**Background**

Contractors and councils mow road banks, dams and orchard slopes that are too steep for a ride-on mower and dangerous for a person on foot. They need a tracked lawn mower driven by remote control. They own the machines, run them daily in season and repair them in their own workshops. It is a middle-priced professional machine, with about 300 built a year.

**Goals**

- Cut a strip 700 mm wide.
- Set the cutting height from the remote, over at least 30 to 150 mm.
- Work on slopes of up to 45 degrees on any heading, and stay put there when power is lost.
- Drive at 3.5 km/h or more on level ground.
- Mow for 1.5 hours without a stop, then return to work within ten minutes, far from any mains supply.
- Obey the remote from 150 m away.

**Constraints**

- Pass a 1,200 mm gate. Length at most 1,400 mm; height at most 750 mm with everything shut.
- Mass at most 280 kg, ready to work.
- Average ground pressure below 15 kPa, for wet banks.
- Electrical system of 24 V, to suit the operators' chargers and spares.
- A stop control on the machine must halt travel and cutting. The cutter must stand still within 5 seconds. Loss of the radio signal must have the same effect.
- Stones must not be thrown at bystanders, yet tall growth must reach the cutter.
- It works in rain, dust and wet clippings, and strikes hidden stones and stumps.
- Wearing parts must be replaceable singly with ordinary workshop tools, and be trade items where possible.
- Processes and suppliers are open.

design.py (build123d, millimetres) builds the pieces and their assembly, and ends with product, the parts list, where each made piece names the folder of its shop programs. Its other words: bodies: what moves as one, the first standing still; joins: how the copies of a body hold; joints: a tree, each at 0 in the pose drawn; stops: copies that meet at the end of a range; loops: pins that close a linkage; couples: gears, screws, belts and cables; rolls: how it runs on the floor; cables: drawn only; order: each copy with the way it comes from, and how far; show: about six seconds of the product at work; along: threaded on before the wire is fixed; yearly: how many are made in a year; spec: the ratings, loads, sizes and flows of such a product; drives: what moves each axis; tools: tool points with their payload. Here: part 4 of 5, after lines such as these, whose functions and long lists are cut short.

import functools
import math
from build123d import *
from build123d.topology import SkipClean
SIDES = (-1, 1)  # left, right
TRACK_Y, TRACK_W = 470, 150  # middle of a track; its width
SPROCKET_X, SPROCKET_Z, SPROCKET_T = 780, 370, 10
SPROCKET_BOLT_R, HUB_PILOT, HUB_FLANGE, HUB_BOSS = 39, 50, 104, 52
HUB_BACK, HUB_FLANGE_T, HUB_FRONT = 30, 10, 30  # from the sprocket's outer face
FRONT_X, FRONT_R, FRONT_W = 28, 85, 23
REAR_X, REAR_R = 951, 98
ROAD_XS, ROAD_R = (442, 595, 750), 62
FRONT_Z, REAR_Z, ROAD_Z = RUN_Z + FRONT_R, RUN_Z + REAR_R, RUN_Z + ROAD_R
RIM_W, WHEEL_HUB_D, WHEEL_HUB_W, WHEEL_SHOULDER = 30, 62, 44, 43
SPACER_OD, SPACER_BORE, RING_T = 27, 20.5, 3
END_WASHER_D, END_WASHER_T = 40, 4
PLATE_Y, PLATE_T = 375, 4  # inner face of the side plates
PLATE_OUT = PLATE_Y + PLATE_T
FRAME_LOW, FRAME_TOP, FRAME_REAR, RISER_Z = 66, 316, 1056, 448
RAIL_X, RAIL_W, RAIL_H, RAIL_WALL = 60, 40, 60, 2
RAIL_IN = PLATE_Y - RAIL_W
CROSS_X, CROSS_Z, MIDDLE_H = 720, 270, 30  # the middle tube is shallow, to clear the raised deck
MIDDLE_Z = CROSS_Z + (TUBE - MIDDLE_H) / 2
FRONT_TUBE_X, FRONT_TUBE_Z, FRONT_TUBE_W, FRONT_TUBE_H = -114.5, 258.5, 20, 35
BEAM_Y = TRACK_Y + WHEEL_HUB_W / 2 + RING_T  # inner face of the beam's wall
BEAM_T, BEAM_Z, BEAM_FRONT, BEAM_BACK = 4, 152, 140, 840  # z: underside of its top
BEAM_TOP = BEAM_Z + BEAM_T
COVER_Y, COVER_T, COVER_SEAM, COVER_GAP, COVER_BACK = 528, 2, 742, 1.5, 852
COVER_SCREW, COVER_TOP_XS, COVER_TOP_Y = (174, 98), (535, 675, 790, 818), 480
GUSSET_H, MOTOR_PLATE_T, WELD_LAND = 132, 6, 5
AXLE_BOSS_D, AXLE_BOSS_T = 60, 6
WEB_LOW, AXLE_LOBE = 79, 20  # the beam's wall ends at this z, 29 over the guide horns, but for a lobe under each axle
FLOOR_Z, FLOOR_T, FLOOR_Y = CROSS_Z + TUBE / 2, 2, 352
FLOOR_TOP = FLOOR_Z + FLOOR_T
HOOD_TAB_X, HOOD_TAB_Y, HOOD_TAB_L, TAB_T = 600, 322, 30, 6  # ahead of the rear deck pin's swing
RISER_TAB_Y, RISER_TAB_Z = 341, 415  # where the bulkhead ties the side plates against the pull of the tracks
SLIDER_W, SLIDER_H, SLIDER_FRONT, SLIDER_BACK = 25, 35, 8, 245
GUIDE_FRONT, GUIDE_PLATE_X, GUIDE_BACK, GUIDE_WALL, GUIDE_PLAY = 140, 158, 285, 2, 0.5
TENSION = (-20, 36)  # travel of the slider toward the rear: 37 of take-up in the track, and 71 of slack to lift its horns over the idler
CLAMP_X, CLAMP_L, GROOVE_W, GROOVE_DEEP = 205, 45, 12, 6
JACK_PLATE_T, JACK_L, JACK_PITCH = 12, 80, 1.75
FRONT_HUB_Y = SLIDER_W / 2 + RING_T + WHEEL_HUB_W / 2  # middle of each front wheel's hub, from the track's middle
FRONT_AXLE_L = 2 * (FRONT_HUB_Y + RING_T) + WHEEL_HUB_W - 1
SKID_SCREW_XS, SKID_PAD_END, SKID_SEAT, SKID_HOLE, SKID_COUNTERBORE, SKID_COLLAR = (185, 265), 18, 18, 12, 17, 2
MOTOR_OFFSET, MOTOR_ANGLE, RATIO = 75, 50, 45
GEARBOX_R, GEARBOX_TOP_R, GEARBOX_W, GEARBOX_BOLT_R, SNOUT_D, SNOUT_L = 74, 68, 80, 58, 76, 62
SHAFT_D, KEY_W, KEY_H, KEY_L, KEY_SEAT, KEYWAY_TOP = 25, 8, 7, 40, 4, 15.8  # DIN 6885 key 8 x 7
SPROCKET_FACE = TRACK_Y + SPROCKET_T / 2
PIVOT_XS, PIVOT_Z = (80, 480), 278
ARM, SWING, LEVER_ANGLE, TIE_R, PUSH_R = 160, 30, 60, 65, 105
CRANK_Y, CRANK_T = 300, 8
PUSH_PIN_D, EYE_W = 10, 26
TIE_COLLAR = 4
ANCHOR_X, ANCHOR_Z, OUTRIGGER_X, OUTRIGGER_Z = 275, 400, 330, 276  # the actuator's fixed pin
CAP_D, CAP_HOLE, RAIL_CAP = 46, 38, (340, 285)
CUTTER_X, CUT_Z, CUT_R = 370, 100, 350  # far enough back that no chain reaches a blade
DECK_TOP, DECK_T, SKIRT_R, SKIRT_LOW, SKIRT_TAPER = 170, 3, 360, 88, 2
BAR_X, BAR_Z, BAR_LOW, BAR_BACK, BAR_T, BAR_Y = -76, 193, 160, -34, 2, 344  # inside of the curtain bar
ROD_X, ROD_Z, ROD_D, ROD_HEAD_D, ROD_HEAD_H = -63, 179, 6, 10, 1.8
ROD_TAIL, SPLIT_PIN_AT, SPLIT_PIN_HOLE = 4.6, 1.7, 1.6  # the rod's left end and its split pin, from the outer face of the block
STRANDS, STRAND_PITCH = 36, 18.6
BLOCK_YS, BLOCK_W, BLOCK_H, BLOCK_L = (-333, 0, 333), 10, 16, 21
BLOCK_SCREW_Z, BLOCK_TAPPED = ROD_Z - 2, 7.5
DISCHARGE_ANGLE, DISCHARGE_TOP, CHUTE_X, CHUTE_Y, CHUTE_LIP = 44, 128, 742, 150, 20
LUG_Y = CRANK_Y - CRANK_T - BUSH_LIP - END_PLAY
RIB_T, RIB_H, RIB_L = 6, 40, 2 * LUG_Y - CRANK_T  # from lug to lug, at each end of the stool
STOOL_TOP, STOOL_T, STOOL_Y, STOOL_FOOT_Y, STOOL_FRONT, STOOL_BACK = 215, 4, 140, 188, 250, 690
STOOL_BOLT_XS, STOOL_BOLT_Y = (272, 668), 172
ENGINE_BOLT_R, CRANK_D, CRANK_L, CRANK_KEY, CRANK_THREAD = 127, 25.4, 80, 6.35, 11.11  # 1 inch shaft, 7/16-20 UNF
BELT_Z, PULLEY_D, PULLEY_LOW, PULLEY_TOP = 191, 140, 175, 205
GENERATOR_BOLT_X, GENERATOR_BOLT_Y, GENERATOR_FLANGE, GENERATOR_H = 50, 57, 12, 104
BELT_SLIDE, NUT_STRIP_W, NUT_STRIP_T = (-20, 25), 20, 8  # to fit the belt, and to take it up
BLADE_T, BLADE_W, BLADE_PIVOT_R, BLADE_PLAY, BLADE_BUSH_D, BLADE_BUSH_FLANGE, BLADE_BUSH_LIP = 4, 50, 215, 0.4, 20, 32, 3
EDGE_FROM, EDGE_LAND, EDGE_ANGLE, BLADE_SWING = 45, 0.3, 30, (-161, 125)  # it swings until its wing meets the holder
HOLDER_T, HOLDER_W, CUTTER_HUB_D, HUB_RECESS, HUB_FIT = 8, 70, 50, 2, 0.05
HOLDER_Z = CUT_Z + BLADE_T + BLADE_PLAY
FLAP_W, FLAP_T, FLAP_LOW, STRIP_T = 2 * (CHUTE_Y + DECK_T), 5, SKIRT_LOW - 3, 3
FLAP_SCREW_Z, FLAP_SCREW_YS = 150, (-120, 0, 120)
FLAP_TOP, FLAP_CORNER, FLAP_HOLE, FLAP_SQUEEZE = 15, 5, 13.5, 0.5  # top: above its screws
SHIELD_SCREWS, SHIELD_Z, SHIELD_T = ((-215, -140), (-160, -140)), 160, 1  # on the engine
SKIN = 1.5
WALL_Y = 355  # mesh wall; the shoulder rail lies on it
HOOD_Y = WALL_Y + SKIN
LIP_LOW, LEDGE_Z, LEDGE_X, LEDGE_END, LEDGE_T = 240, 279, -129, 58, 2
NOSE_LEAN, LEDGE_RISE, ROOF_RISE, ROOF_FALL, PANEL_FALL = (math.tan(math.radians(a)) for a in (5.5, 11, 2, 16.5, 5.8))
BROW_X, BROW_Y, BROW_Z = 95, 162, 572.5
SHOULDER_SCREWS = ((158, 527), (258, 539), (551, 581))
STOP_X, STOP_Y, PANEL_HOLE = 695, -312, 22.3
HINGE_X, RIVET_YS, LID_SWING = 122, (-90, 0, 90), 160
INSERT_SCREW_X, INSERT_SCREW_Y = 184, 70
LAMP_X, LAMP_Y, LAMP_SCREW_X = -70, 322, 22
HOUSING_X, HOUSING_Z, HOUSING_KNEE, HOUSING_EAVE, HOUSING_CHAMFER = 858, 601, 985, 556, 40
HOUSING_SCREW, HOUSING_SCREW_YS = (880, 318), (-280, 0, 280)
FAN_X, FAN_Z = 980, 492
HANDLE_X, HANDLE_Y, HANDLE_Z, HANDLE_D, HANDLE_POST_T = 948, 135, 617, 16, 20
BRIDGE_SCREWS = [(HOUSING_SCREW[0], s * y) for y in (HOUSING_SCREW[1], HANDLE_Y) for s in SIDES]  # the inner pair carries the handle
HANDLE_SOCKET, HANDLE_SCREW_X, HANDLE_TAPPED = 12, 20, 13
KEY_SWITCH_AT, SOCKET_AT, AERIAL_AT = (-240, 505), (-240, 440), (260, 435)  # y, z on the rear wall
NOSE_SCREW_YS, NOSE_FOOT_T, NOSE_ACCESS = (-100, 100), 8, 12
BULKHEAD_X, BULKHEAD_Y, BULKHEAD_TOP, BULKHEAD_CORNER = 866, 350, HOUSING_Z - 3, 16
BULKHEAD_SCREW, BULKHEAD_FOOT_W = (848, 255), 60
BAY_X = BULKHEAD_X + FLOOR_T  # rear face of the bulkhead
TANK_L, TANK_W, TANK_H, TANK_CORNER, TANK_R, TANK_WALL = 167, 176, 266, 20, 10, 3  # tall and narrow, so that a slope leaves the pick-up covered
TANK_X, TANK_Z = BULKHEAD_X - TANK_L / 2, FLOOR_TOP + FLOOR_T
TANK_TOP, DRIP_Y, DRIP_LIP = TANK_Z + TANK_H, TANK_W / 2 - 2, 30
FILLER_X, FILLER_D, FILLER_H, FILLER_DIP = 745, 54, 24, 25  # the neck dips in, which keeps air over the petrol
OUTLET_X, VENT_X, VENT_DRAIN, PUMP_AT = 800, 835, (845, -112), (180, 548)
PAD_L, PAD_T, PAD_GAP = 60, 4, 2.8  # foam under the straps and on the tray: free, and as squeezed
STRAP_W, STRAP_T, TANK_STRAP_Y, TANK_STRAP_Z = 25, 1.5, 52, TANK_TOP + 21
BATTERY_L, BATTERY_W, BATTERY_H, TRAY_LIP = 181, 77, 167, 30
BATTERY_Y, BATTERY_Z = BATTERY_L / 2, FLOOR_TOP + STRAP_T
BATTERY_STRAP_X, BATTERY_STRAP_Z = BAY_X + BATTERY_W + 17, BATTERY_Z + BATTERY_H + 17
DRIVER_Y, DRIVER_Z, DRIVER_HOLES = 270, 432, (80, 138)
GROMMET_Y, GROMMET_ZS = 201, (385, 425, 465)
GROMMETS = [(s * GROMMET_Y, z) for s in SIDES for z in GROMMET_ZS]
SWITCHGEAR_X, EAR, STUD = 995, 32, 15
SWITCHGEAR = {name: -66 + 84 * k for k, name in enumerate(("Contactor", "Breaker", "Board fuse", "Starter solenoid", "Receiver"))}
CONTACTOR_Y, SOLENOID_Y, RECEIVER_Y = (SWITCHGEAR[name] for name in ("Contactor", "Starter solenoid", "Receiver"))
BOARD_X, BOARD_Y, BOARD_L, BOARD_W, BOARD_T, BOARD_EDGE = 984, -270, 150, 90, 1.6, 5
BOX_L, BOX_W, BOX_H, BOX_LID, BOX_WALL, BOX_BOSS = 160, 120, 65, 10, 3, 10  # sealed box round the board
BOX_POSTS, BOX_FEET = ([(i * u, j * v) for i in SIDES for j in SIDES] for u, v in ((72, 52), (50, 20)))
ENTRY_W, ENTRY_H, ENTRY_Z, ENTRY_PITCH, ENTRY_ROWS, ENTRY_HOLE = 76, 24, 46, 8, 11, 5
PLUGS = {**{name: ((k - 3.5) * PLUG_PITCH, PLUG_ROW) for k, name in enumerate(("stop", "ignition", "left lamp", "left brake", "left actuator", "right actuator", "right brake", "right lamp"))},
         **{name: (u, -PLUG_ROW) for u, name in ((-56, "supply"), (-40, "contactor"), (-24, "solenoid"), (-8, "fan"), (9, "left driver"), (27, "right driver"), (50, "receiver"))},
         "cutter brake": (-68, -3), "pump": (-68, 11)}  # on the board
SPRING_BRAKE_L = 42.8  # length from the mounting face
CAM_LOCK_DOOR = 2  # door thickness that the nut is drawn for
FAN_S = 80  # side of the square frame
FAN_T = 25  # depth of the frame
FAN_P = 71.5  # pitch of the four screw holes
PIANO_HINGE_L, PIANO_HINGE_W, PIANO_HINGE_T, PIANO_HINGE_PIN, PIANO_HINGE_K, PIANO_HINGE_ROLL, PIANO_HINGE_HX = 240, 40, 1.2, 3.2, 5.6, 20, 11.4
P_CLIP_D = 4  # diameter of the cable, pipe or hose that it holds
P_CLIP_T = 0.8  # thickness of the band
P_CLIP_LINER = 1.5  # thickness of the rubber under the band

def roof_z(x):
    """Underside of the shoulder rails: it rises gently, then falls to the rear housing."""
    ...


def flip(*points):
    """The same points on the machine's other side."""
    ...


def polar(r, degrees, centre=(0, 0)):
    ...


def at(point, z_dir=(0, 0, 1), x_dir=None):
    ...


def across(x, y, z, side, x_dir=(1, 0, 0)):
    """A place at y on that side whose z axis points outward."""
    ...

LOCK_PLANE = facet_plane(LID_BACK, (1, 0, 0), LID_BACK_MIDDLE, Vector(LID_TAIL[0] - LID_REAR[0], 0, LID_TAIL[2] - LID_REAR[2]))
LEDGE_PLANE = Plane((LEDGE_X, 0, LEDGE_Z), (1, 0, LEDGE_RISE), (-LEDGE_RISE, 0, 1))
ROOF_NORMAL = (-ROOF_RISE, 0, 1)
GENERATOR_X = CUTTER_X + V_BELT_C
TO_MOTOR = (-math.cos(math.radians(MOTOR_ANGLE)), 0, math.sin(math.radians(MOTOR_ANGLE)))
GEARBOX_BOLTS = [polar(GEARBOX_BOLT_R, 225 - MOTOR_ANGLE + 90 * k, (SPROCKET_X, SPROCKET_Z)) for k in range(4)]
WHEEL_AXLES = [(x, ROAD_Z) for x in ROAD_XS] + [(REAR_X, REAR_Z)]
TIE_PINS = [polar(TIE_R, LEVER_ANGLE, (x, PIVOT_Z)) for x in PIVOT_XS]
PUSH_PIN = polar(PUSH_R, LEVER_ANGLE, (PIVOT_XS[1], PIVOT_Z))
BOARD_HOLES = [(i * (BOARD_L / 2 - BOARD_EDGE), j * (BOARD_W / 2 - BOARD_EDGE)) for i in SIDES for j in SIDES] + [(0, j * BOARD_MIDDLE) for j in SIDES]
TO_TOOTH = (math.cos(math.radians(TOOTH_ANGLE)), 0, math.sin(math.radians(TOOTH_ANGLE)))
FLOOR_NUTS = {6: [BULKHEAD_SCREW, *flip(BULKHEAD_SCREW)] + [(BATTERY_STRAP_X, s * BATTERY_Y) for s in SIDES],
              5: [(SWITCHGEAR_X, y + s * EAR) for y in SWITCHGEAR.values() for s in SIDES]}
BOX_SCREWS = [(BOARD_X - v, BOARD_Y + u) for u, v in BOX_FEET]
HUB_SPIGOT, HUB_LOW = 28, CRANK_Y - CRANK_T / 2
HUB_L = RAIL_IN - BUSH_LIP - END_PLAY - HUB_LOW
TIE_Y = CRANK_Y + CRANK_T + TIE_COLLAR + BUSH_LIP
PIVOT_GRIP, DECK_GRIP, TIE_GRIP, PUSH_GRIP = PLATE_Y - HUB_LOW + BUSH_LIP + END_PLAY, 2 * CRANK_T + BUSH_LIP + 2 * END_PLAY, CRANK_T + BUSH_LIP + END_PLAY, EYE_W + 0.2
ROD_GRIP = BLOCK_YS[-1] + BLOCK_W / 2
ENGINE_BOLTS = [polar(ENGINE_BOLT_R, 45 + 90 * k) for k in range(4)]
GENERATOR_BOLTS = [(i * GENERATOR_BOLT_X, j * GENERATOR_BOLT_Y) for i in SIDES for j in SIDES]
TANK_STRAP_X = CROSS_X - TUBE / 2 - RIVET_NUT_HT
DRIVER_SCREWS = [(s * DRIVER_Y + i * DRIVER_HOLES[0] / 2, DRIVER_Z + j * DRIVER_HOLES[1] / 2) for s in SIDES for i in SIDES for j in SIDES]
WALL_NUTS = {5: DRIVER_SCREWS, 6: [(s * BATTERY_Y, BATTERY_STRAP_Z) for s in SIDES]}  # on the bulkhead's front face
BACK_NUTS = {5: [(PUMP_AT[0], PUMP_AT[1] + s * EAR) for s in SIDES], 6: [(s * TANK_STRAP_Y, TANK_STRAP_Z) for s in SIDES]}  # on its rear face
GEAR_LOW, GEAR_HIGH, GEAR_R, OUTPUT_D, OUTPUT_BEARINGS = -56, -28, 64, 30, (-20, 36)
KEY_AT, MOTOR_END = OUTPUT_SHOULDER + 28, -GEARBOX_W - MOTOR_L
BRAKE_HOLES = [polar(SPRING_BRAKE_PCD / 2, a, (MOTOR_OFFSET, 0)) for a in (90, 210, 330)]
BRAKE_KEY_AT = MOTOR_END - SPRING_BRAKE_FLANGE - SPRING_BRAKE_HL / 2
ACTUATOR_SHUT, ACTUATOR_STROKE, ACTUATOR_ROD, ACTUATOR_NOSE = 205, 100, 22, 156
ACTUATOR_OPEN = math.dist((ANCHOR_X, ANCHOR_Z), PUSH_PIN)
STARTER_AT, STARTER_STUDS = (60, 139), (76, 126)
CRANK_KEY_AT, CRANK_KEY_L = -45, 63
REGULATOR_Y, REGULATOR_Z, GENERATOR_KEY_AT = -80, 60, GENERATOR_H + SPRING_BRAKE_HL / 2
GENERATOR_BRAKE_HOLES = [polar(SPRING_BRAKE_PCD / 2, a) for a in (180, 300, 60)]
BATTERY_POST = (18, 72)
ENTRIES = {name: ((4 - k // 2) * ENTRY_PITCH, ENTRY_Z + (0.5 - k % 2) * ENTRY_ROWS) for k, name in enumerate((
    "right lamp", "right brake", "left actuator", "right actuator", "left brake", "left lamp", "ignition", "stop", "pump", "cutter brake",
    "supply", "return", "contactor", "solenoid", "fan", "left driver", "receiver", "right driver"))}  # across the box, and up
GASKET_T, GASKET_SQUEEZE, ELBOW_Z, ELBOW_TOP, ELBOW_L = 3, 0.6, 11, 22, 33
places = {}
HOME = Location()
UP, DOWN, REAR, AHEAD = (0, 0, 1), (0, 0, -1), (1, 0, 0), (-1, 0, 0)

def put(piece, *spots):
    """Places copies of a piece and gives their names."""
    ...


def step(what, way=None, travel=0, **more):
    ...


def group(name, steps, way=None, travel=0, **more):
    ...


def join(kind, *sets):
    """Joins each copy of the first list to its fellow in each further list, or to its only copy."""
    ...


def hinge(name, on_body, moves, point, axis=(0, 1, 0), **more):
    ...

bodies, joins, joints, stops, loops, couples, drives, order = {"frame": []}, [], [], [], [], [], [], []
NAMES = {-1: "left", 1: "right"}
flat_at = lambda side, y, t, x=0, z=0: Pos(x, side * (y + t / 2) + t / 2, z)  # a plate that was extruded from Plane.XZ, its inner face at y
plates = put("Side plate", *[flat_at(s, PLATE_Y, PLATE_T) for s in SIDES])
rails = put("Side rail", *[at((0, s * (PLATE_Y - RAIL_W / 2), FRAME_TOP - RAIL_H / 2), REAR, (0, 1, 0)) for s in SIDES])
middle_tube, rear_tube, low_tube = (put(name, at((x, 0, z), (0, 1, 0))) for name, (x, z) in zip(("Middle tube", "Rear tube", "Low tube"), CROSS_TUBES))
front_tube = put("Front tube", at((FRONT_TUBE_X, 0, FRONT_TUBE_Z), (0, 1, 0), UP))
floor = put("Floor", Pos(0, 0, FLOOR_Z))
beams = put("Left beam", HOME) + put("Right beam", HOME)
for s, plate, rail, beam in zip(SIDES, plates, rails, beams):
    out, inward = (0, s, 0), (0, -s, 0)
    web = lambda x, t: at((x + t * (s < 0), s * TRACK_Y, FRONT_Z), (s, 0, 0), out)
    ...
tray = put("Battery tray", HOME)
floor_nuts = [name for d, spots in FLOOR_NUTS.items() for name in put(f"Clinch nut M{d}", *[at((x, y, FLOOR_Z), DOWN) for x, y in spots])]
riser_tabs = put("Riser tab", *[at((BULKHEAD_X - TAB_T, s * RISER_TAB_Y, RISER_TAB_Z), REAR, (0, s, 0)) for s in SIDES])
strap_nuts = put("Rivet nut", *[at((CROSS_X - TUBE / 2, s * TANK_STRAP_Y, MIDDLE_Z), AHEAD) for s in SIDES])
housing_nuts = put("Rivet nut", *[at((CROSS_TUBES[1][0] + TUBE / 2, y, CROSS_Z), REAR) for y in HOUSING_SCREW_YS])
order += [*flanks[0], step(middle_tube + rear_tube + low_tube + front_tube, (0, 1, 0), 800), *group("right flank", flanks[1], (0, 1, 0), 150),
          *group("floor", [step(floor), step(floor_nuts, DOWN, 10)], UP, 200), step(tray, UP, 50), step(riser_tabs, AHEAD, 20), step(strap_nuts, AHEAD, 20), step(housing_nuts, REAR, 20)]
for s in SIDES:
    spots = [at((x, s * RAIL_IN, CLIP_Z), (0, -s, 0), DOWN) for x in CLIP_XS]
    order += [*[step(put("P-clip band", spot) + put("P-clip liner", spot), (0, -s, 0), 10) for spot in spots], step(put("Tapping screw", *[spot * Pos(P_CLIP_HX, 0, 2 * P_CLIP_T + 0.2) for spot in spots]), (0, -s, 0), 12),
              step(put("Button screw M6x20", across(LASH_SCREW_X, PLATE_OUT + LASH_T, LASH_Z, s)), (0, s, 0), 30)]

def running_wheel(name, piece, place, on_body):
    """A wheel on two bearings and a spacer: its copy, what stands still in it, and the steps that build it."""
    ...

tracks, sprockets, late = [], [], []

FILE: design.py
for s in SIDES:
    side, out, inward = NAMES[s], (0, s, 0), (0, -s, 0)
    slider = put("Slider", Pos(FRONT_X, s * TRACK_Y, FRONT_Z))
    front_axle = put("Front axle", across(FRONT_X, TRACK_Y - FRONT_AXLE_L / 2, FRONT_Z, s))
    join("press", front_axle, slider)
    bodies[f"{side} slider"] = slider + front_axle
    jack_at = Pos(SLIDER_BACK + JACK_L, s * TRACK_Y, FRONT_Z) * Rot(0, 90, 0)
    jack, jack_nut = put("Bolt M12x80", jack_at), put("Thin nut M12", jack_at * Pos(0, 0, GUIDE_BACK + JACK_PLATE_T - SLIDER_BACK - JACK_L))
    bodies[f"{side} jack"] = jack
    clamp = put("Bolt M10x45", Pos(CLAMP_X, s * TRACK_Y, FRONT_Z + SLIDER_H / 2 - GROOVE_DEEP + CLAMP_L))
    clamp_nut = put("Nut M10", Pos(CLAMP_X, s * TRACK_Y, BEAM_TOP))
    turns = [360 * end / JACK_PITCH for end in TENSION]
    joints.append({"name": f"{side} jack", "type": "screw", "on": "frame", "moves": f"{side} jack", "at": list(jack_at.position), "axis": REAR, "pitch": JACK_PITCH, "range": turns, "after": {f"{side} tension": TENSION[0]}})
    joints.append({"name": f"{side} tension", "type": "slide", "on": "frame", "moves": f"{side} slider", "at": [CLAMP_X, s * TRACK_Y, FRONT_Z], "axis": REAR, "range": TENSION, "after": {f"{side} jack": turns[1]}, "holds_by": slider + clamp})
    stops += [{"joint": f"{side} tension", "at": end, "between": slider + clamp} for end in TENSION]
    steps, wheels = [step(slider), step(front_axle, out, 100)], []
    for way, which in ((1, "outer"), (-1, "inner")):
        spot = lambda y: at((FRONT_X, s * (TRACK_Y + way * y), FRONT_Z), (0, s * way, 0))
        hub_face = FRONT_HUB_Y + WHEEL_HUB_W / 2
        rings, end_washer = put("Axle ring", spot(SLIDER_W / 2), spot(hub_face)), put("End washer", spot(hub_face + RING_T))  # the rings bear on the bearings' inner rings alone
        screw = put("Button screw M10x20", spot(hub_face + RING_T + END_WASHER_T))
        rim, still, build = running_wheel(f"{side} {which} idler", "Front idler", spot(FRONT_HUB_Y), f"{side} slider")
        bodies[f"{side} slider"] += rings + end_washer + screw + still
        wheels.append((f"{side} {which} idler", rim))
        steps += [step(rings[:1], (0, s * way, 0), 60), *group(f"{side} {which} idler", build, (0, s * way, 0), 60), step(rings[1:], (0, s * way, 0), 10), step(end_washer, (0, s * way, 0), 20), step(screw, (0, s * way, 0), 30)]
    order += [*group(f"{side} jack", [step(jack), step(jack_nut, AHEAD, 70)], REAR, 65), *group(f"{side} slider", steps, AHEAD, 160), *group(f"{side} clamp", [step(clamp), step(clamp_nut, DOWN, 45)], UP, 40),
              step(put("Skid", Pos(0, s * TRACK_Y, 0)), DOWN, 30), step(put("Skid sleeve", *[Pos(x, s * TRACK_Y, WEB_LOW - SKID_SEAT) for x in SKID_SCREW_XS]), DOWN, 55),
              step(put("Cap screw M8x30", *[at((x, s * TRACK_Y, WEB_LOW - SKID_SEAT - SKID_COLLAR), DOWN) for x in SKID_SCREW_XS]), DOWN, 65)]
    for (x, z), name, piece in zip(WHEEL_AXLES, ("first road wheel", "second road wheel", "third road wheel", "rear idler"), ["Road wheel"] * len(ROAD_XS) + ["Rear idler"]):
        shaft, axle_ring = put("Wheel axle", across(x, PLATE_OUT, z, s)), put("Axle ring", across(x, BEAM_Y - RING_T, z, s))
        rim, still, build = running_wheel(f"{side} {name}", piece, across(x, TRACK_Y, z, s), "frame")
        wheels.append((f"{side} {name}", rim))
        length, seat = (25, AXLE_BOSS_T) if x == REAR_X else (20, 0)
        screws = put(f"Button screw M10x{length}", across(x, BEAM_Y + BEAM_T + seat, z, s)) + put("Button screw M10x20", at((x, s * PLATE_Y, z), inward))
        order += [*group(f"{side} {name}", build + [step(shaft, inward, 130), step(axle_ring, out, 20)], DOWN, 200), step(screws[:1], out, 30), step(screws[1:], inward, 30)]

    box = across(SPROCKET_X, PLATE_Y, SPROCKET_Z, s, TO_MOTOR)
    shaft_at = across(SPROCKET_X, PLATE_Y, SPROCKET_Z, s, TO_TOOTH)
    brake_at = box * at((MOTOR_OFFSET, 0, MOTOR_END), DOWN, (-1, 0, 0))
    gearbox, stator, output = put("Gearbox", box), put("Motor stator", box), put("Gearbox shaft", shaft_at)
    inside = put("Gearbox bearing", *[box * Pos(0, 0, z) for z in OUTPUT_BEARINGS]) + put("Gearbox seal", box * Pos(0, 0, SNOUT_L - 8))
    rotor = put("Motor rotor", box * Pos(MOTOR_OFFSET, 0, 0) * Rot(0, 0, 180))
    brake, brake_disc = put("Brake body", brake_at) + put("Brake plate", brake_at) + put("Brake lever", brake_at), put("Brake disc", brake_at)
    brake_key = put("Key 5x5x16", box * at((MOTOR_OFFSET, 4, BRAKE_KEY_AT), (0, 1, 0), (0, 0, 1)))
    brake_screws = put("Cap screw M5x50", *[box * at((x, y, MOTOR_END - SPRING_BRAKE_L), DOWN) for x, y in BRAKE_HOLES])
    gearbox_screws = put("Cap screw M10x25", *[across(x, PLATE_OUT + MOTOR_PLATE_T, z, s) for x, z in GEARBOX_BOLTS])
    face = across(SPROCKET_X, SPROCKET_FACE, SPROCKET_Z, s, TO_TOOTH)
    key = put("Key 8x7x40", shaft_at * at((SHAFT_D / 2 - KEY_SEAT, 0, KEY_AT), (1, 0, 0), (0, 0, 1)))
    sprocket, hub = put("Sprocket", face), put("Sprocket hub", face)
    circle = [polar(SPROCKET_BOLT_R, 45 + 90 * k) for k in range(4)]
    hub_screws, hub_nuts = put("Cap screw M8x30", *[face * Pos(*c, HUB_FLANGE_T) for c in circle]), put("Lock nut M8", *[face * at((*c, -SPROCKET_T), DOWN) for c in circle])
    end_washer, screw = put("End washer", face * Pos(0, 0, HUB_FRONT)), put("Cap screw M10x25", face * Pos(0, 0, HUB_FRONT + END_WASHER_T))
    track = put("Track", Pos(0, s * TRACK_Y, 0))
    bodies[f"{side} sprocket"], bodies[f"{side} rotor"] = output + key + sprocket + hub + hub_screws + hub_nuts + end_washer + screw, rotor + brake_disc + brake_key
    hinge(f"{side} track", "frame", f"{side} sprocket", face.position)
    hinge(f"{side} rotor", "frame", f"{side} rotor", brake_at.position)
    couples.append({"follows": f"{side} rotor", "drive": f"{side} track", "ratio": -RATIO, "between": rotor + output, "unit": True})
    couples += [{"follows": name, "drive": f"{side} track", "between": rim + sprocket, "belt": track[0]} for name, rim in wheels]
    drives.append({"joint": f"{side} track", "by": stator + rotor, "rated": 129, "peak": 189, "speed": 467, "brake": True})
    tracks, sprockets = tracks + track, sprockets + sprocket
    order += [*group(f"{side} gearmotor", [step(gearbox + stator + inside + output + rotor), step(brake_key, Plane(box).y_dir, 10), step(brake + brake_disc, inward, 40), step(brake_screws, inward, 60)], path=[[0, -s * 140, 0], [0, 0, 300]]),
              step(gearbox_screws, out, 30), step(key, TO_TOOTH, 15), *group(f"{side} sprocket", [step(hub), step(sprocket, inward, 40), step(hub_screws, out, 40), step(hub_nuts, inward, 20)], out, 80),
              step(end_washer, out, 20), step(screw, out, 40), step(track, in_place="wound")]  # with the slider run right back, the endless track is laid on from the side
    cover = put(f"{side.title()} beam cover", HOME) + put(f"{side.title()} cover end", HOME)
    spacer = put("Cover spacer", across(COVER_SCREW[0], BEAM_Y + BEAM_T, COVER_SCREW[1], s))
    late += [step(cover, out, 70), step(spacer, AHEAD, 50), step(put("Button screw M6x40", across(COVER_SCREW[0], COVER_Y + COVER_T, COVER_SCREW[1], s)), out, 50),
             step(put("Button screw M6x10", *[Pos(x, s * COVER_TOP_Y, BEAM_TOP + COVER_T) for x in COVER_TOP_XS]), UP, 15)]

# Deck, engine and generator
deck_top, skirt, bar = put("Deck top", Pos(0, 0, DECK_TOP)), put("Skirt", HOME), put("Curtain bar", HOME)
lugs = put("Deck lug", *[Pos(x + ARM, s * LUG_Y, PIVOT_Z) for s in SIDES for x in PIVOT_XS])
ribs = put("Deck rib", *[Pos(x + s * (RIB_T / 2 + 1), 0, DECK_TOP + RIB_H / 2) for x, s in zip((STOOL_FRONT, STOOL_BACK), SIDES)])
chute, chute_nuts = put("Chute", HOME), put("Clinch nut M6", *[at((CHUTE_X, y, FLAP_SCREW_Z), AHEAD) for y in FLAP_SCREW_YS])
join("weld", skirt + bar + lugs + ribs + chute, deck_top)
join("weld", lugs, ribs)
join("weld", chute, skirt)
join("press", chute_nuts, chute)
flap_at = lambda t: at((CHUTE_X + DECK_T + t, 0, FLAP_SCREW_Z), REAR, UP)
on_flap = lambda t: [flap_at(t) * Pos(0, y, 0) for y in FLAP_SCREW_YS]
flap = [put("Flap", flap_at(0)), put("Flap spacer", *on_flap(0)), put("Flap strip", flap_at(FLAP_T - FLAP_SQUEEZE)), put("Cap screw M6x16", *on_flap(FLAP_T - FLAP_SQUEEZE + STRIP_T))]
stool, motor, dynamo = put("Stool", HOME), Pos(CUTTER_X, 0, STOOL_TOP), Pos(GENERATOR_X, 0, STOOL_TOP)
engine = put("Engine", motor) + put("Engine shroud", motor) + put("Engine silencer", motor) + put("Engine air filter", motor) + put("Engine starter", motor * Pos(*STARTER_AT, 0))
crankshaft, crank_key = put("Crankshaft", motor), put("Engine key", motor * at((CRANK_D / 2 - 3.5, 0, CRANK_KEY_AT), REAR, UP))
pulley, belt = put("Engine pulley", Pos(CUTTER_X, 0, BELT_Z)), put("V-belt", Pos(GENERATOR_X, 0, BELT_Z) * Rot(0, 0, 180))
generator, generator_rotor = put("Generator", dynamo), put("Generator rotor", dynamo)
engine_screws = put("Cap screw M10x20", *[motor * at((*c, -STOOL_T), DOWN) for c in ENGINE_BOLTS])
generator_screws = put("Bolt M8x25", *[dynamo * Pos(*c, GENERATOR_FLANGE) for c in GENERATOR_BOLTS])
nut_strips = put("Nut strip", *[dynamo * Pos(0, s * GENERATOR_BOLT_Y, -STOOL_T - NUT_STRIP_T / 2) for s in SIDES])
brake_at = dynamo * at((0, 0, GENERATOR_H), UP, (0, 1, 0))  # through the belt it gives 14 N m at the cutter, which stops in 2 s
brake, brake_disc = put("Brake body", brake_at) + put("Brake plate", brake_at) + put("Brake lever", brake_at), put("Brake disc", brake_at)
brake_key = put("Key 5x5x16", dynamo * at((-4, 0, GENERATOR_KEY_AT), AHEAD, UP))
brake_screws = put("Cap screw M5x50", *[dynamo * Pos(*c, GENERATOR_H + SPRING_BRAKE_L) for c in GENERATOR_BRAKE_HOLES])
shield, shield_screws = put("Heat shield", motor), put("Button screw M6x10", *[motor * Pos(*c, SHIELD_Z + SHIELD_T) for c in SHIELD_SCREWS])
feet = [(x, s * STOOL_BOLT_Y) for x in STOOL_BOLT_XS for s in SIDES]
stool_screws, stool_nuts = put("Cap screw M8x20", *[Pos(*c, DECK_TOP + STOOL_T) for c in feet]), put("Lock nut M8", *[at((*c, DECK_TOP - DECK_T), DOWN) for c in feet])
curtain_rod = put("Curtain rod", at((ROD_X, 0, ROD_Z), (0, 1, 0)))
split_pin = put("Split pin", Pos(ROD_X, -ROD_GRIP - SPLIT_PIN_AT, ROD_Z - ROD_D / 2))
rod_blocks = put("Rod block", *[Pos(BAR_X, y, BLOCK_SCREW_Z) for y in BLOCK_YS])
block_screws = put("Button screw M4x8", *[at((BAR_X - BAR_T, y, BLOCK_SCREW_Z), AHEAD) for y in BLOCK_YS])
chains = put("Chain", *[Pos(ROD_X, (k - (STRANDS - 1) / 2) * STRAND_PITCH, ROD_Z + ROD_D / 2) for k in range(STRANDS)])
join("linked", chains, curtain_rod)
join("stake", curtain_rod, rod_blocks[2:])
join("crimp", split_pin, curtain_rod)
bodies["deck"] = (deck_top + skirt + bar + lugs + ribs + chute + chute_nuts + sum(flap, []) + stool + engine + belt + generator + engine_screws + generator_screws + nut_strips + brake + brake_screws
                  + shield + shield_screws + stool_screws + stool_nuts + curtain_rod + split_pin + rod_blocks + block_screws + chains)
cutter_hub, holder = put("Cutter hub", Pos(CUTTER_X, 0, HOLDER_Z + HOLDER_T - HUB_RECESS)), put("Blade holder", Pos(CUTTER_X, 0, HOLDER_Z))
cutter_washer, cutter_bolt = put("End washer", at((CUTTER_X, 0, HOLDER_Z), DOWN)), put("Cutter bolt", at((CUTTER_X, 0, HOLDER_Z - END_WASHER_T), DOWN))
join("weld", cutter_hub, holder)
bodies["cutter"], bodies["generator"] = crankshaft + crank_key + pulley + cutter_hub + holder + cutter_washer + cutter_bolt, generator_rotor + brake_disc + brake_key
cutter_steps = [step(holder), step(cutter_hub, UP, 20)]
for k in (1, 2):
    pivot = Pos(CUTTER_X, 0, CUT_Z) * Rot(0, 0, 180 * k) * Pos(BLADE_PIVOT_R, 0, 0)
    bodies[f"blade {k}"] = put("Blade", pivot)
    bush, bolt = put("Blade bush", pivot * Pos(0, 0, -BLADE_BUSH_LIP)), put("Bolt M12x35", pivot * at((0, 0, -BLADE_BUSH_LIP), DOWN))
    nut = put("Lock nut M12", pivot * Pos(0, 0, HOLDER_Z + HOLDER_T - CUT_Z))
    bodies["cutter"] += bush + bolt + nut
    cutter_steps += [step(bodies[f"blade {k}"], DOWN, 20), step(bush, DOWN, 20), step(bolt, DOWN, 45), step(nut, UP, 25)]
    hinge(f"blade {k}", "cutter", f"blade {k}", pivot.position, UP, range=BLADE_SWING, holds_by="load")
    stops += [{"joint": f"blade {k}", "at": end, "between": bodies[f"blade {k}"] + holder} for end in BLADE_SWING]
hinge("cutter", "deck", "cutter", motor.position, DOWN)
hinge("generator", "deck", "generator", dynamo.position, DOWN)
couples.append({"follows": "generator", "drive": "cutter", "between": generator_rotor + pulley, "belt": belt[0]})
drives.append({"joint": "cutter", "by": engine[:1] + crankshaft, "rated": 26, "peak": 30, "speed": 15600, "brake": True})
strung = sorted(chains + rod_blocks, key=lambda name: -places[name.rpartition("-")[0]][int(name.rpartition("-")[2]) - 1].position.Y)
power = [step(stool), step(engine + crankshaft, UP, 100), step(engine_screws, DOWN, 30), step(crank_key, REAR, 15), step(pulley, DOWN, 80),
         *group("generator", [step(generator + generator_rotor), step(brake_key, AHEAD, 10), step(brake + brake_disc, UP, 40), step(brake_screws, UP, 60)], UP, 60),
         step(belt, in_place="wound"), step(nut_strips, REAR, 160), step(generator_screws, UP, 30), step(shield, UP, 150), step(shield_screws, UP, 20)]  # the endless belt is laid over the pulleys
deck_steps = group("deck", [step(deck_top), step(skirt, DOWN, 120), *group("chute", [step(chute), step(chute_nuts, AHEAD, 10)], REAR, 60), step(bar, UP, 50), step(lugs, UP, 30), step(ribs, UP, 60),
                            *group("power pack", power, UP, 200), step(stool_screws, UP, 30), step(stool_nuts, DOWN, 20), *[step(layer, REAR, 20) for layer in flap],
                            *group("curtain", [step(curtain_rod), step(strung, (0, -1, 0), 720), step(split_pin, DOWN, 20)], DOWN, 60), step(block_screws, AHEAD, 20),
                            *group("cutter", cutter_steps, DOWN, 90), step(cutter_washer, DOWN, 20), step(cutter_bolt, DOWN, 70)], path=[[-20, 0, 0], [0, 0, -520]])

# Lift
crossbar = put("Crossbar", at((TIE_PINS[1][0], 0, TIE_PINS[1][1]), (0, 1, 0)))
bodies["rear cranks"], rear_steps, lift_steps = list(crossbar), [step(crossbar)], []
for s in SIDES:
    side, out, inward = NAMES[s], (0, s, 0), (0, -s, 0)
    studs = []
    for x, (tie_x, tie_z), piece, body in zip(PIVOT_XS, TIE_PINS, ("Front crank", "Rear crank"), (f"{side} front crank", "rear cranks")):
        plate, hub = put(piece, Pos(x, s * CRANK_Y, PIVOT_Z)), put("Crank hub", across(x, HUB_LOW, PIVOT_Z, s))
        inner = put("Bush", at((x, s * HUB_LOW, PIVOT_Z), inward), at((x + ARM, s * HUB_LOW, PIVOT_Z), inward))
        outer, stud = put("Bush", across(x, HUB_LOW + HUB_L, PIVOT_Z, s)), put("Tie stud", at((tie_x, s * (CRANK_Y + CRANK_T / 2 + TIE_COLLAR), tie_z), inward))
        tie_clip = put("E-clip 12", across(tie_x, CRANK_Y + CRANK_T / 2 + TIE_COLLAR + TIE_GRIP, tie_z, s))
        join("weld", hub, plate)
        join("press", inner[:1] + outer, hub)
        join("press", inner[1:] + stud, plate)
        bodies.setdefault(body, []).extend(plate + hub + inner + outer + stud + tie_clip)
        pin, clip = put("Pivot pin", across(x, PLATE_Y, PIVOT_Z, s)), put("E-clip 12", at((x, s * (PLATE_Y - PIVOT_GRIP), PIVOT_Z), inward))
        deck_pin, deck_clip = put("Deck pin", across(x + ARM, CRANK_Y + CRANK_T / 2, PIVOT_Z, s)), put("E-clip 12", at((x + ARM, s * (CRANK_Y + CRANK_T / 2 - DECK_GRIP), PIVOT_Z), inward))
        cap = put("Pivot cap", across(x, PLATE_OUT, PIVOT_Z, s))
        join("press", cap, plates[s > 0:][:1])
        bodies["deck"] += deck_pin + deck_clip
        fitting = [step(inner, inward, 15), step(outer + stud, out, 15)]
        if piece == "Front crank":
            lift_steps += group(body, [step(plate), step(hub, out, 15), *fitting], UP, 150)
            hinge(body, "frame", body, (x, s * CRANK_Y, PIVOT_Z))
            loops += [{"between": [body, "deck"], "at": [x + ARM, s * CRANK_Y, PIVOT_Z], "axis": [0, 1, 0]}, {"between": [body, f"{side} tie rod"], "at": [tie_x, s * TIE_Y, tie_z], "axis": [0, 1, 0]}]
        else:
            join("weld", crossbar, plate)
            rear_steps = [rear_steps[0], step(plate, out, 15), step(hub, out, 15), *rear_steps[1:], *fitting]
        lift_steps += [step(pin, out, 100), step(clip, AHEAD, 25), step(deck_pin, path=[[0, s * 26, 0], [0, 0, 200]]), step(deck_clip, AHEAD, 25), step(cap, out, 12)]
        studs += tie_clip
    tie = put("Tie rod", Pos(TIE_PINS[0][0], s * TIE_Y, TIE_PINS[0][1]))
    tie_bushes = put("Bush", *[at((x, s * (TIE_Y - CRANK_T / 2), z), inward) for x, z in TIE_PINS])
    join("press", tie_bushes, tie)
    bodies[f"{side} tie rod"] = tie + tie_bushes
    hinge(f"{side} tie rod", "rear cranks", f"{side} tie rod", (TIE_PINS[1][0], s * TIE_Y, TIE_PINS[1][1]))
    fixed, moving = Vector(ANCHOR_X, s * CRANK_Y, ANCHOR_Z), Vector(PUSH_PIN[0], s * CRANK_Y, PUSH_PIN[1])
    push = (moving - fixed).normalized()
    barrel, ram = (put(name, at(eye, push, Vector(0, 1, 0).cross(push))) for name, eye in (("Actuator", fixed), ("Actuator rod", moving)))
    pins = put("Actuator pin", *[at(p - Vector(0, s * EYE_W / 2, 0), inward) for p in (fixed, moving)])
    clips = put("E-clip 8", *[at(p + Vector(0, s * (PUSH_GRIP - EYE_W / 2), 0), out) for p in (fixed, moving)])
    bodies[f"{side} actuator"], bodies[f"{side} actuator rod"] = barrel + pins[:1] + clips[:1], ram + pins[1:] + clips[1:]
    reach = [math.dist((ANCHOR_X, ANCHOR_Z), polar(PUSH_R, LEVER_ANGLE + turn, (PIVOT_XS[1], PIVOT_Z))) - ACTUATOR_OPEN for turn in (SWING, -SWING)]
    hinge(f"{side} actuator", "frame", f"{side} actuator", fixed)
    joints.append({"name": f"{side} lift", "type": "slide", "on": f"{side} actuator", "moves": f"{side} actuator rod", "at": list(fixed + push * ACTUATOR_NOSE), "axis": list(push), "range": reach})
    loops.append({"between": [f"{side} actuator rod", "rear cranks"], "at": list(moving), "axis": [0, 1, 0]})
    drives.append({"joint": f"{side} lift", "by": barrel + ram, "rated": 1500, "peak": 1500, "speed": 6, "brake": True})
    lift_steps += [*group(f"{side} tie rod", [step(tie), step(tie_bushes, inward, 15)], out, 20), step(studs, AHEAD, 25), step(barrel + ram, UP, 100), step(pins, inward, 40), step(clips, AHEAD, 20)]
hinge("rear cranks", "frame", "rear cranks", (PIVOT_XS[1], 0, PIVOT_Z))
hinge("deck", "rear cranks", "deck", (PIVOT_XS[1] + ARM, 0, PIVOT_Z))

# Rear bay
bulkhead = put("Bulkhead", HOME)
wall_nuts, back_nuts = ([name for d, spots in nuts.items() for name in put(f"Clinch nut M{d}", *[at((x, y, z), way) for y, z in spots])] for nuts, x, way in ((WALL_NUTS, BULKHEAD_X, AHEAD), (BACK_NUTS, BAY_X, REAR)))
join("press", wall_nuts + back_nuts, bulkhead)
grommets, drain_grommet = put("Grommet", *[at((BAY_X, y, z), REAR) for y, z in GROMMETS]), put("Grommet", Pos(*VENT_DRAIN, FLOOR_TOP))
join("snap", grommets, bulkhead)
join("snap", drain_grommet, floor)
cap_at, tap_at, vent_at = Pos(FILLER_X, 0, TANK_TOP + FILLER_H), at((OUTLET_X, 0, TANK_TOP), UP, (0, 1, 0)), at((VENT_X, 0, TANK_TOP), UP, (0, -1, 0))
tank, fuel_cap, tank_bushes = put("Tank", Pos(TANK_X, 0, TANK_Z)), put("Fuel cap", cap_at) + put("Fuel cap gasket", cap_at), put("Tank bush", tap_at, vent_at)
fuel_tap, bodies["fuel tap"], vent = put("Fuel tap", tap_at), put("Fuel tap lever", tap_at), put("Vent valve", vent_at)
filler, pump_at = put("Filler neck", cap_at), at((BULKHEAD_X, *PUMP_AT), AHEAD, (0, 1, 0))
join("weld", filler, tank)
join("press", tank_bushes, tank, fuel_tap + vent)
hinge("fuel tap", "frame", "fuel tap", (OUTLET_X, 0, TANK_TOP + ELBOW_TOP), UP, range=[0, 90], holds_by=fuel_tap + bodies["fuel tap"])


def padded(piece, y, x, top):
    """The steps that stick a foam pad into a left and a right strap, and lower them."""
    steps = []
    for s in SIDES:
        band, pad = put(piece, Pos(0, s * y, 0)), put("Foam pad", Pos(x, s * y, top + PAD_GAP))
        join("glue", pad, band)
        steps += group(f"{NAMES[s]} {piece.lower()}", [step(band), step(pad, DOWN, 10)], UP, 200)
    return steps


tray_pads = put("Foam pad", *[across(BAY_X + BATTERY_W / 2, BATTERY_L + PAD_GAP, BATTERY_Z + TRAY_LIP / 2, s) for s in SIDES])
join("glue", tray_pads, tray)
drivers = put("Driver", *[at((BAY_X, s * DRIVER_Y, DRIVER_Z), REAR, (0, 1, 0)) for s in SIDES])
batteries = put("Battery", *[Pos(BAY_X + BATTERY_W / 2, s * BATTERY_Y, BATTERY_Z) for s in SIDES])
gear = [put(name, Pos(SWITCHGEAR_X, y, FLOOR_TOP))[0] for name, y in SWITCHGEAR.items()]
box_at = Pos(BOARD_X, BOARD_Y, FLOOR_TOP) * Rot(0, 0, 90)
BOARD_PLACE = box_at * Pos(0, 0, BOX_WALL + BOX_BOSS)

order += [step(drain_grommet, UP, 15), *group("bulkhead", [step(bulkhead), step(wall_nuts, AHEAD, 10), step(back_nuts, REAR, 10), *[step([grommet], REAR, 15) for grommet in grommets]], UP, 250),
          step(put("Cap screw M6x12", *[Pos(x, y, FLOOR_TOP + FLOOR_T) for x, y in (BULKHEAD_SCREW, *flip(BULKHEAD_SCREW))]), UP, 20),
          step(put("Cap screw M6x10", *[at((BAY_X, s * RISER_TAB_Y, RISER_TAB_Z), REAR) for s in SIDES]), REAR, 20),
          step(drivers, REAR, 60), step(put("Cap screw M5x12", *[at((BAY_X + 4, y, z), REAR) for y, z in DRIVER_SCREWS]), REAR, 20),
          step(put("Fuel pump", pump_at), AHEAD, 20), step(put("Cap screw M5x12", *[pump_at * Pos(0, s * EAR, 3) for s in SIDES]), AHEAD, 20),
          *group("tank", [step(tank), step(filler, UP, 35), step(fuel_cap, UP, 20), step(tank_bushes, UP, 12), step(vent, UP, 20), step(fuel_tap + bodies["fuel tap"], UP, TANK_H)], AHEAD, 180),
          *padded("Tank strap", TANK_STRAP_Y, TANK_X, TANK_TOP), step(put("Button screw M6x20", *[at((TANK_STRAP_X - STRAP_T, s * TANK_STRAP_Y, MIDDLE_Z), AHEAD) for s in SIDES]), AHEAD, 25),
          step(put("Cap screw M6x12", *[at((BULKHEAD_X - STRAP_T, s * TANK_STRAP_Y, TANK_STRAP_Z), AHEAD) for s in SIDES]), AHEAD, 20),
          step(tray_pads, UP, 40), step(batteries[:1], REAR, 220), step(batteries[1:], REAR, 220), *padded("Battery strap", BATTERY_Y, BAY_X + BATTERY_W / 2, BATTERY_Z + BATTERY_H),
          step(put("Cap screw M6x12", *[Pos(BATTERY_STRAP_X, s * BATTERY_Y, FLOOR_TOP + STRAP_T) for s in SIDES]), UP, 20), step(put("Cap screw M6x12", *[at((BAY_X + STRAP_T, s * BATTERY_Y, BATTERY_STRAP_Z), REAR) for s in SIDES]), REAR, 20),
          step(gear, UP, 80), step(put("Cap screw M5x12", *[Pos(x, y, FLOOR_TOP + 3) for x, y in FLOOR_NUTS[5]]), UP, 20),
          step(put("Board box", box_at) + put("Cable entry", box_at), UP, 200), step(put("Button screw M4x8", *[at((x, y, FLOOR_Z), DOWN) for x, y in BOX_SCREWS]), DOWN, 15),
          step(put("Control board", BOARD_PLACE), UP, 70), step(put("Cap screw M3x6", *[BOARD_PLACE * Pos(*c, BOARD_T) for c in BOARD_HOLES]), UP, 15),
          step(put("Board box lid", box_at), UP, 30), step(put("Cap screw M4x20", *[box_at * Pos(*c, BOX_H + BOX_LID) for c in BOX_POSTS]), UP, 25),
          *group("rear cranks", rear_steps, UP, 250), *deck_steps, *lift_steps]

# Hood and lid
nose, bonnet, bridge = put("Nose", HOME), put("Bonnet", HOME), put("Bridge", HOME)
nose_foot = put("Nose foot", Pos(0, 0, FRONT_TUBE_Z + FRONT_TUBE_H / 2))
ledges = put("Ledge", LEDGE_PLANE.location * Pos(0, 0, LEDGE_T) * Rot(180, 0, 0), LEDGE_PLANE.location)
panels, valleys = (put(f"Left {name}", HOME) + put(f"Right {name}", HOME) for name in ("side panel", "valley"))
meshes = put("Mesh", *[flat_at(s, WALL_Y, SKIN) for s in SIDES])
join("weld", bonnet + nose_foot + ledges + panels, nose)
join("weld", meshes, panels, bonnet, bridge)
join("weld", valleys, bonnet, bridge)
mesh_nuts = [put("Clinch nut M6", *[at((x, s * WALL_Y, z), (0, -s, 0)) for x, z in SHOULDER_SCREWS]) for s in SIDES]
bridge_nuts = put("Clinch nut M6", *[at((*spot, HOUSING_Z - SKIN), DOWN) for spot in BRIDGE_SCREWS])
for nuts, sheet in zip([*mesh_nuts, bridge_nuts], meshes + bridge):
    join("press", nuts, [sheet])
lamp_spots = [LEDGE_PLANE.location * Pos((LAMP_X - LEDGE_X) * math.hypot(1, LEDGE_RISE), s * LAMP_Y, LEDGE_T) for s in SIDES]
lamps = put("Lamp base", *lamp_spots) + put("Lamp lens", *lamp_spots)
lamp_screws = put("Button screw M4x8", *[spot * at((i * LAMP_SCREW_X, 0, -LEDGE_T), DOWN) for spot in lamp_spots for i in SIDES])
hinge_at = Pos(HINGE_X, 0, BROW_Z + SKIN)
fixed_leaf, moving_leaf = put("Hinge fixed leaf", hinge_at), put("Hinge moving leaf", hinge_at)
rivets = [put("Rivet", *[hinge_at * Pos(s * PIANO_HINGE_HX, y, PIANO_HINGE_T) for y in RIVET_YS]) for s in SIDES]
lid, lid_front, lid_back, insert = put("Lid", HOME), put("Lid front", HOME), put("Lid back", LOCK_PLANE.location), put("Lid insert", HOME)
join("weld", lid_front + lid_back, lid)
insert_nuts = put("Clinch nut M4", *[Pos(INSERT_SCREW_X, s * INSERT_SCREW_Y, BROW_Z + 2 * SKIN) for s in SIDES])
insert_screws = put("Button screw M4x8", *[at((INSERT_SCREW_X, s * INSERT_SCREW_Y, BROW_Z), DOWN) for s in SIDES])
join("press", insert_nuts, insert)
lock_at = LOCK_PLANE.location * Pos(0, 0, SKIN)
lock, lock_plug, lock_cam, lock_nut = put("Lock barrel", lock_at), put("Lock plug", lock_at), put("Lock cam", lock_at), put("Lock nut", lock_at * Pos(0, 0, CAM_LOCK_DOOR - SKIN))
bodies["lid"], bodies["lock"] = lid + lid_front + lid_back + insert + insert_nuts + insert_screws + moving_leaf + rivets[1] + lock + lock_nut, lock_plug + lock_cam
hinge("lid", "frame", "lid", (HINGE_X, 0, BROW_Z + SKIN + PIANO_HINGE_K / 2), (0, -1, 0), range=[0, LID_SWING], after={"lock": 90}, holds_by="hand")
hinge("lock", "lid", "lock", lock_at.position, LOCK_PLANE.z_dir, range=[0, 90], holds_by=lock + lock_plug)
stops += [{"joint": "lid", "at": 0, "between": lid_back + bridge}, {"joint": "lid", "at": LID_SWING, "between": lid + bonnet}]
hood_steps = [step(nose), step(nose_foot, REAR, 40), step(ledges, (0.3, 0, -1), 60), step(bonnet, UP, 60), step(panels, REAR, 60),
              *[move for s, mesh, nuts in zip(SIDES, meshes, mesh_nuts) for move in group(f"{NAMES[s]} mesh", [step([mesh]), step(nuts, (0, -s, 0), 10)], (0, s, 0), 30)],
              step(valleys, UP, 60), *group("bridge", [step(bridge), step(bridge_nuts, DOWN, 10)], REAR, 120), step(lamps, LEDGE_PLANE.z_dir, 30), step(lamp_screws, -LEDGE_PLANE.z_dir, 15)]
lid_steps = [step(lid), step(lid_front, AHEAD, 30), step(lid_back, REAR, 60), *group("insert", [step(insert), step(insert_nuts, UP, 3)], AHEAD, 80), step(insert_screws, DOWN, 15), step(fixed_leaf + moving_leaf, UP, 10), step(rivets[1], UP, 10),
             step(lock + lock_plug, LOCK_PLANE.z_dir, 30), step(lock_nut, -LOCK_PLANE.z_dir, 20)]
hood_steps += [*group("lid", lid_steps, UP, 120), step(rivets[0], UP, 10), step(lock_cam, path=[list(LOCK_PLANE.z_dir * -40), [0, 0, -400]])]
order += [*group("hood", hood_steps, path=[[-6, 0, 50], [0, 0, 400]]), step(put("Cap screw M6x12", *[Pos(HOOD_TAB_X, s * HOOD_TAB_Y, FRAME_TOP + SKIN) for s in SIDES]), UP, 20),
          step(put("Cap screw M6x10", *[at((FRONT_TUBE_X, y, FRONT_TUBE_Z + FRONT_TUBE_H / 2 - RAIL_WALL), DOWN) for y in NOSE_SCREW_YS]), DOWN, 60)]
stop_at = at((STOP_X, STOP_Y, roof_z(STOP_X)), ROOF_NORMAL)
stop_body, stop_head, stop_nut = put("Stop button", stop_at * Pos(0, 0, SKIN)), put("Stop button head", stop_at * Pos(0, 0, SKIN)), put("Panel nut", stop_at * Pos(0, 0, -6))
bodies["stop button"] = stop_head
joints.append({"name": "stop button", "type": "slide", "on": "frame", "moves": "stop button", "at": list(stop_at.position), "axis": list(-Plane(stop_at).z_dir), "range": [0, 4], "holds_by": stop_body + stop_head})
right_rail, rail_cap = put("Right shoulder rail", HOME), put("Pivot cap", at((*RAIL_CAP, roof_z(RAIL_CAP[0])), ROOF_NORMAL) * Pos(0, 0, SKIN))
join("press", rail_cap, right_rail)
order += [*group("left rail", [step(put("Left shoulder rail", HOME)), step(stop_body + stop_head, ROOF_NORMAL, 60), step(stop_nut, -Plane(stop_at).z_dir, 60)], UP, 200), step(right_rail, UP, 200), step(rail_cap, ROOF_NORMAL, 12),
          *[step(put("Button screw M6x10", *[across(x, HOOD_Y + SKIN, z, s) for x, z in SHOULDER_SCREWS]), (0, s, 0), 20) for s in SIDES]]

# Rear housing
rear_cover, rear_wall, rear_sides = put("Rear cover", HOME), put("Rear wall", HOME), put("Left rear side", HOME) + put("Right rear side", HOME)
join("weld", rear_sides, rear_cover, rear_wall)
join("weld", rear_wall, rear_cover)
fan_at = at((FAN_X, -HOOD_Y, FAN_Z), (0, 1, 0), AHEAD)
fan, bodies["fan"] = put("Fan frame", fan_at), put("Fan rotor", fan_at)
hinge("fan", "frame", "fan", fan_at.position)
fan_holes = [fan_at * Pos(i * FAN_P / 2, j * FAN_P / 2, 0) for i in SIDES for j in SIDES]
posts = put("Handle post", *[at((HANDLE_X, s * (HANDLE_Y + HANDLE_POST_T / 2), HOUSING_Z + SKIN), (0, -s, 0), (s, 0, 0)) for s in SIDES])
handle = put("Handle bar", at((HANDLE_X, 0, HANDLE_Z), (0, 1, 0)))
wall_at = lambda spot, x: at((FRAME_REAR + x, *spot), REAR, UP)
housing = [step(rear_cover), step(rear_wall, REAR, 30), step(rear_sides[:1], (0, -1, 0), 50), step(rear_sides[1:], (0, 1, 0), 50), step(fan + bodies["fan"], (0, 1, 0), 40),
           step(put("Button screw M4x35", *[spot * at((0, 0, -SKIN), DOWN) for spot in fan_holes]), (0, -1, 0), 45), step(put("Nut M4", *[spot * Pos(0, 0, FAN_T) for spot in fan_holes]), (0, 1, 0), 15),
           *group("handle", [step(handle), step(posts[:1], (0, -1, 0), 30), step(posts[1:], (0, 1, 0), 30)], UP, 20),
           step(put("Cap screw M6x12", *[at((HANDLE_X + i * HANDLE_SCREW_X, s * HANDLE_Y, HOUSING_Z), DOWN) for i in SIDES for s in SIDES]), DOWN, 20),
           step(put("Key switch", wall_at(KEY_SWITCH_AT, SKIN)) + put("Charging socket", wall_at(SOCKET_AT, SKIN)) + put("Aerial", wall_at(AERIAL_AT, SKIN)), REAR, 60),
           step(put("Panel nut", wall_at(KEY_SWITCH_AT, -6), wall_at(SOCKET_AT, -6)) + put("Aerial nut", wall_at(AERIAL_AT, -3)), AHEAD, 50)]
order += [*group("rear housing", housing, REAR, 260), step(put("Button screw M6x20", *[wall_at((y, CROSS_Z), SKIN) for y in HOUSING_SCREW_YS]), REAR, 25),
          step(put("Button screw M6x10", *[Pos(*spot, HOUSING_Z + SKIN) for spot in BRIDGE_SCREWS]), UP, 20), *late]




def laid(body, d, points):
    """Points and directions along straight runs with bends of up to four diameters' radius."""
    points = [Vector(p) for p in points]
    runs = [b - a for a, b in zip(points, points[1:])]
    way = [(points[0], runs[0])]
    for k, (corner, before, after) in enumerate(zip(points[1:], runs, runs[1:])):
        back = min(4 * d * math.tan(math.radians(before.get_angle(after)) / 2), before.length * (0.9 if k == 0 else 0.48), after.length * (0.9 if k == len(runs) - 2 else 0.48))
        way += [(corner - before.normalized() * back, before), (corner + after.normalized() * back, after)]
    return [[body, list(point), list(run.normalized())] for point, run in way + [(points[-1], runs[-1])]]


def cable(d, colour, points, body=None, carried=()):
    """What is carried lies on a moving body; the span before it hangs free in a loop."""
    cables.append({"d": d, "finish": f"{colour} rubber", "through": (laid("frame", d, points) if points else []) + (laid(body, d, carried) if body else [])})


def in_grommet(side, row, k, n):
    """y and z of the kth of n cables that share a grommet."""
    return polar(6 if n > 3 else 4.5, 90 + 360 * k / n, (side * GROMMET_Y, GROMMET_ZS[row]))


def from_plug(name, plug=None):
    """Up from a plug of the control board, and out of its box through the cable entry; the lower row runs further."""
    across, z = ENTRIES[name]
    u, v = PLUGS[plug or name]
    way = [(u, v, BOX_WALL + BOX_BOSS + BOARD_T), (u, v, z), (BOX_L / 2 - 13, across, z), (BOX_L / 2 + (22 if z > ENTRY_Z else 38), across, z)]
    return [tuple((box_at * Pos(*p)).position) for p in way]


def rising(name, z, plug=None):
    way = from_plug(name, plug)
    return [*way, (*way[-1][:2], z)]


def to_engine_bay(name, side, k):
    """From a plug, along the bay and through the middle grommet."""
    y, z = in_grommet(side, 1, k, 6)
    way = rising(name, z)
    return [*way, (way[-1][0], y, z), (BULKHEAD_X - 30, y, z)]


def from_stud(stud, z):
    return [stud, (*stud[:2], z)]


# Supply rails
#   24 V bus   two 12 V 20 Ah batteries in series, charged by the generator (28 V, 54 A) or the socket on the rear wall; 100 A breaker; 16 mm2 leads
#   24 V drive from the bus through the contactor to both drivers, 57 A rated and 83 A for seconds each; 10 mm2 motor leads.
#              Downhill the drivers feed back up to 29 V, and above that brake in the motors' windings
#   24 V start from the bus through the solenoid to the starter, 60 A for seconds; back by the engine's earth lead
#   24 V board from the batteries through a 20 A fuse and the key switch; 2.5 mm2. Three fuses on the board share it out:
#              2 A for converter, lamps and fan; 7.5 A for the stop loop; 10 A for the lift
#   5 V        converter on the board, 1 A: microcontroller and receiver
# Loads and inputs
#   track motors   their drivers, three leads and a Hall cable each; speed, direction and enable come from the board
#   track brakes   1.04 A each, by a MOSFET, fed through the stop loop and through their own driver's ready contact.
#                  That opens when the driver loses its supply or trips, and stays open until the enable is cycled: a track without drive is braked
#   lift actuators 3 A each, in parallel on two reversing relays whose coils the stop loop feeds; their own end switches stop them
#   contactor coil 0.4 A, by a MOSFET, fed through the stop loop
#   ignition       earthed by the resting contact of the run relay, which the stop loop feeds
#   cutter brake   1.04 A, the carburettor's fuel solenoid, 0.2 A, and the fuel pump, 0.8 A: by the run relay's working contact, so a broken lead stops the engine too
#   solenoid coil  1.5 A, by a MOSFET, fed through the stop loop
#   lamps          0.2 A, by a MOSFET; the fan runs with the key switch
#   stop button    opens the loop: the contactor drops, all three brakes close, lift, starter and pump are dead, the engine stops
# Leads with unlike pin-outs have unlike plugs on the board: supply XT60; actuators Mini-Fit; coils and pump VH 2; stop button VH 3; lamps and fan XH 2; ignition XH 3; drivers XH 4; receiver XH 8
# Plugs, ring terminals, hose clips and the ties that relieve each loom at its grommet are not drawn
cables = []
POST_TOP, POST_AT = BATTERY_Z + BATTERY_H + 8, BAY_X + BATTERY_W / 2 + BATTERY_POST[0]
PLUS, *SERIES, MINUS = ((POST_AT, s * BATTERY_Y + i * BATTERY_POST[1], POST_TOP) for s in SIDES for i in SIDES)
CONTACTOR_OUT, CONTACTOR_IN, BREAKER_OUT, BREAKER_IN, BOARD_FUSE_IN, BOARD_FUSE_OUT, SOLENOID_IN, SOLENOID_OUT = (
    (SWITCHGEAR_X, y + s * STUD, FLOOR_TOP + high) for y, high in zip(SWITCHGEAR.values(), (74, 48, 36, 60)) for s in SIDES)
TERMINAL_X, TERMINAL_Z, SIGNAL_Z = BAY_X + 46, DRIVER_Z + 36, DRIVER_Z - 39
READY_X, READY_PITCH = TERMINAL_X + 18, 8  # the brake's lead goes in and out at the driver's signal terminals
CLIP_Y = RAIL_IN - P_CLIP_T - P_CLIP_LINER - P_CLIP_D / 2
GENERATOR_LOOP_Y = 225  # the generator's leads swing out so far, which is their slack for the lowest cut
KEY_BACK, SOCKET_BACK = Vector(FRAME_REAR + SKIN - 45, *KEY_SWITCH_AT), Vector(FRAME_REAR + SKIN - 32, *SOCKET_AT)
into = lambda back, side: [back + (-25, 5 * side, 0), back + (0, 5 * side, 0)]

cable(8, "black", [SERIES[0], (POST_AT, -40, 500), (POST_AT, 0, 545), (POST_AT, 40, 500), SERIES[1]])
cable(8, "red", [*from_stud(PLUS, 510), *from_stud(BREAKER_IN, 510)[::-1]])
cable(8, "red", [*from_stud(BREAKER_OUT, 410), *from_stud(CONTACTOR_IN, 410)[::-1]])
cable(7, "red", [*from_stud(BREAKER_OUT, 385), (1035, 40, 405), (1035, 130, 405), *from_stud(SOLENOID_IN, 400)[::-1]])
cable(5, "red", [*from_stud(BREAKER_IN, 370), *from_stud(BOARD_FUSE_IN, 370)[::-1]])
cable(3, "red", [*from_stud(BOARD_FUSE_OUT, 490), *into(KEY_BACK, 1)])
cable(3, "red", [*rising("supply", 450), *into(KEY_BACK, -1)])
cable(3, "black", [*rising("return", 485, "supply"), (POST_AT + 60, MINUS[1], 485), (POST_AT + 25, MINUS[1], 485), MINUS])
cable(3, "red", [*from_stud(BOARD_FUSE_OUT, 450), *into(SOCKET_BACK, 1)])
cable(3, "black", [*from_stud(MINUS, 490), (1005, 140, 480), *into(SOCKET_BACK, -1)])
way = from_plug("contactor")
cable(4, "black", [*way[:-1], (way[-1][0], CONTACTOR_Y - 23.5, way[-1][2])])
way = from_plug("solenoid")
cable(4, "black", [*way, (1038, -120, way[-1][2]), (1038, SOLENOID_Y, way[-1][2]), (SWITCHGEAR_X + 20, SOLENOID_Y, way[-1][2])])
cable(3, "black", [*rising("fan", 385), (FAN_X, FAN_T / 2 - HOOD_Y, 410), (FAN_X, FAN_T / 2 - HOOD_Y, FAN_Z - FAN_S / 2 + 0.2)])
way = from_plug("receiver")
cable(5, "grey", [*way, (1047, -140, way[-1][2]), (1047, RECEIVER_Y - 45, way[-1][2]), (1047, RECEIVER_Y, 302), (SWITCHGEAR_X + 20, RECEIVER_Y, 302)])
cable(3, "black", [*from_stud((SWITCHGEAR_X, AERIAL_AT[0], FLOOR_TOP + 18), AERIAL_AT[1]), (FRAME_REAR + SKIN - 10, *AERIAL_AT)])
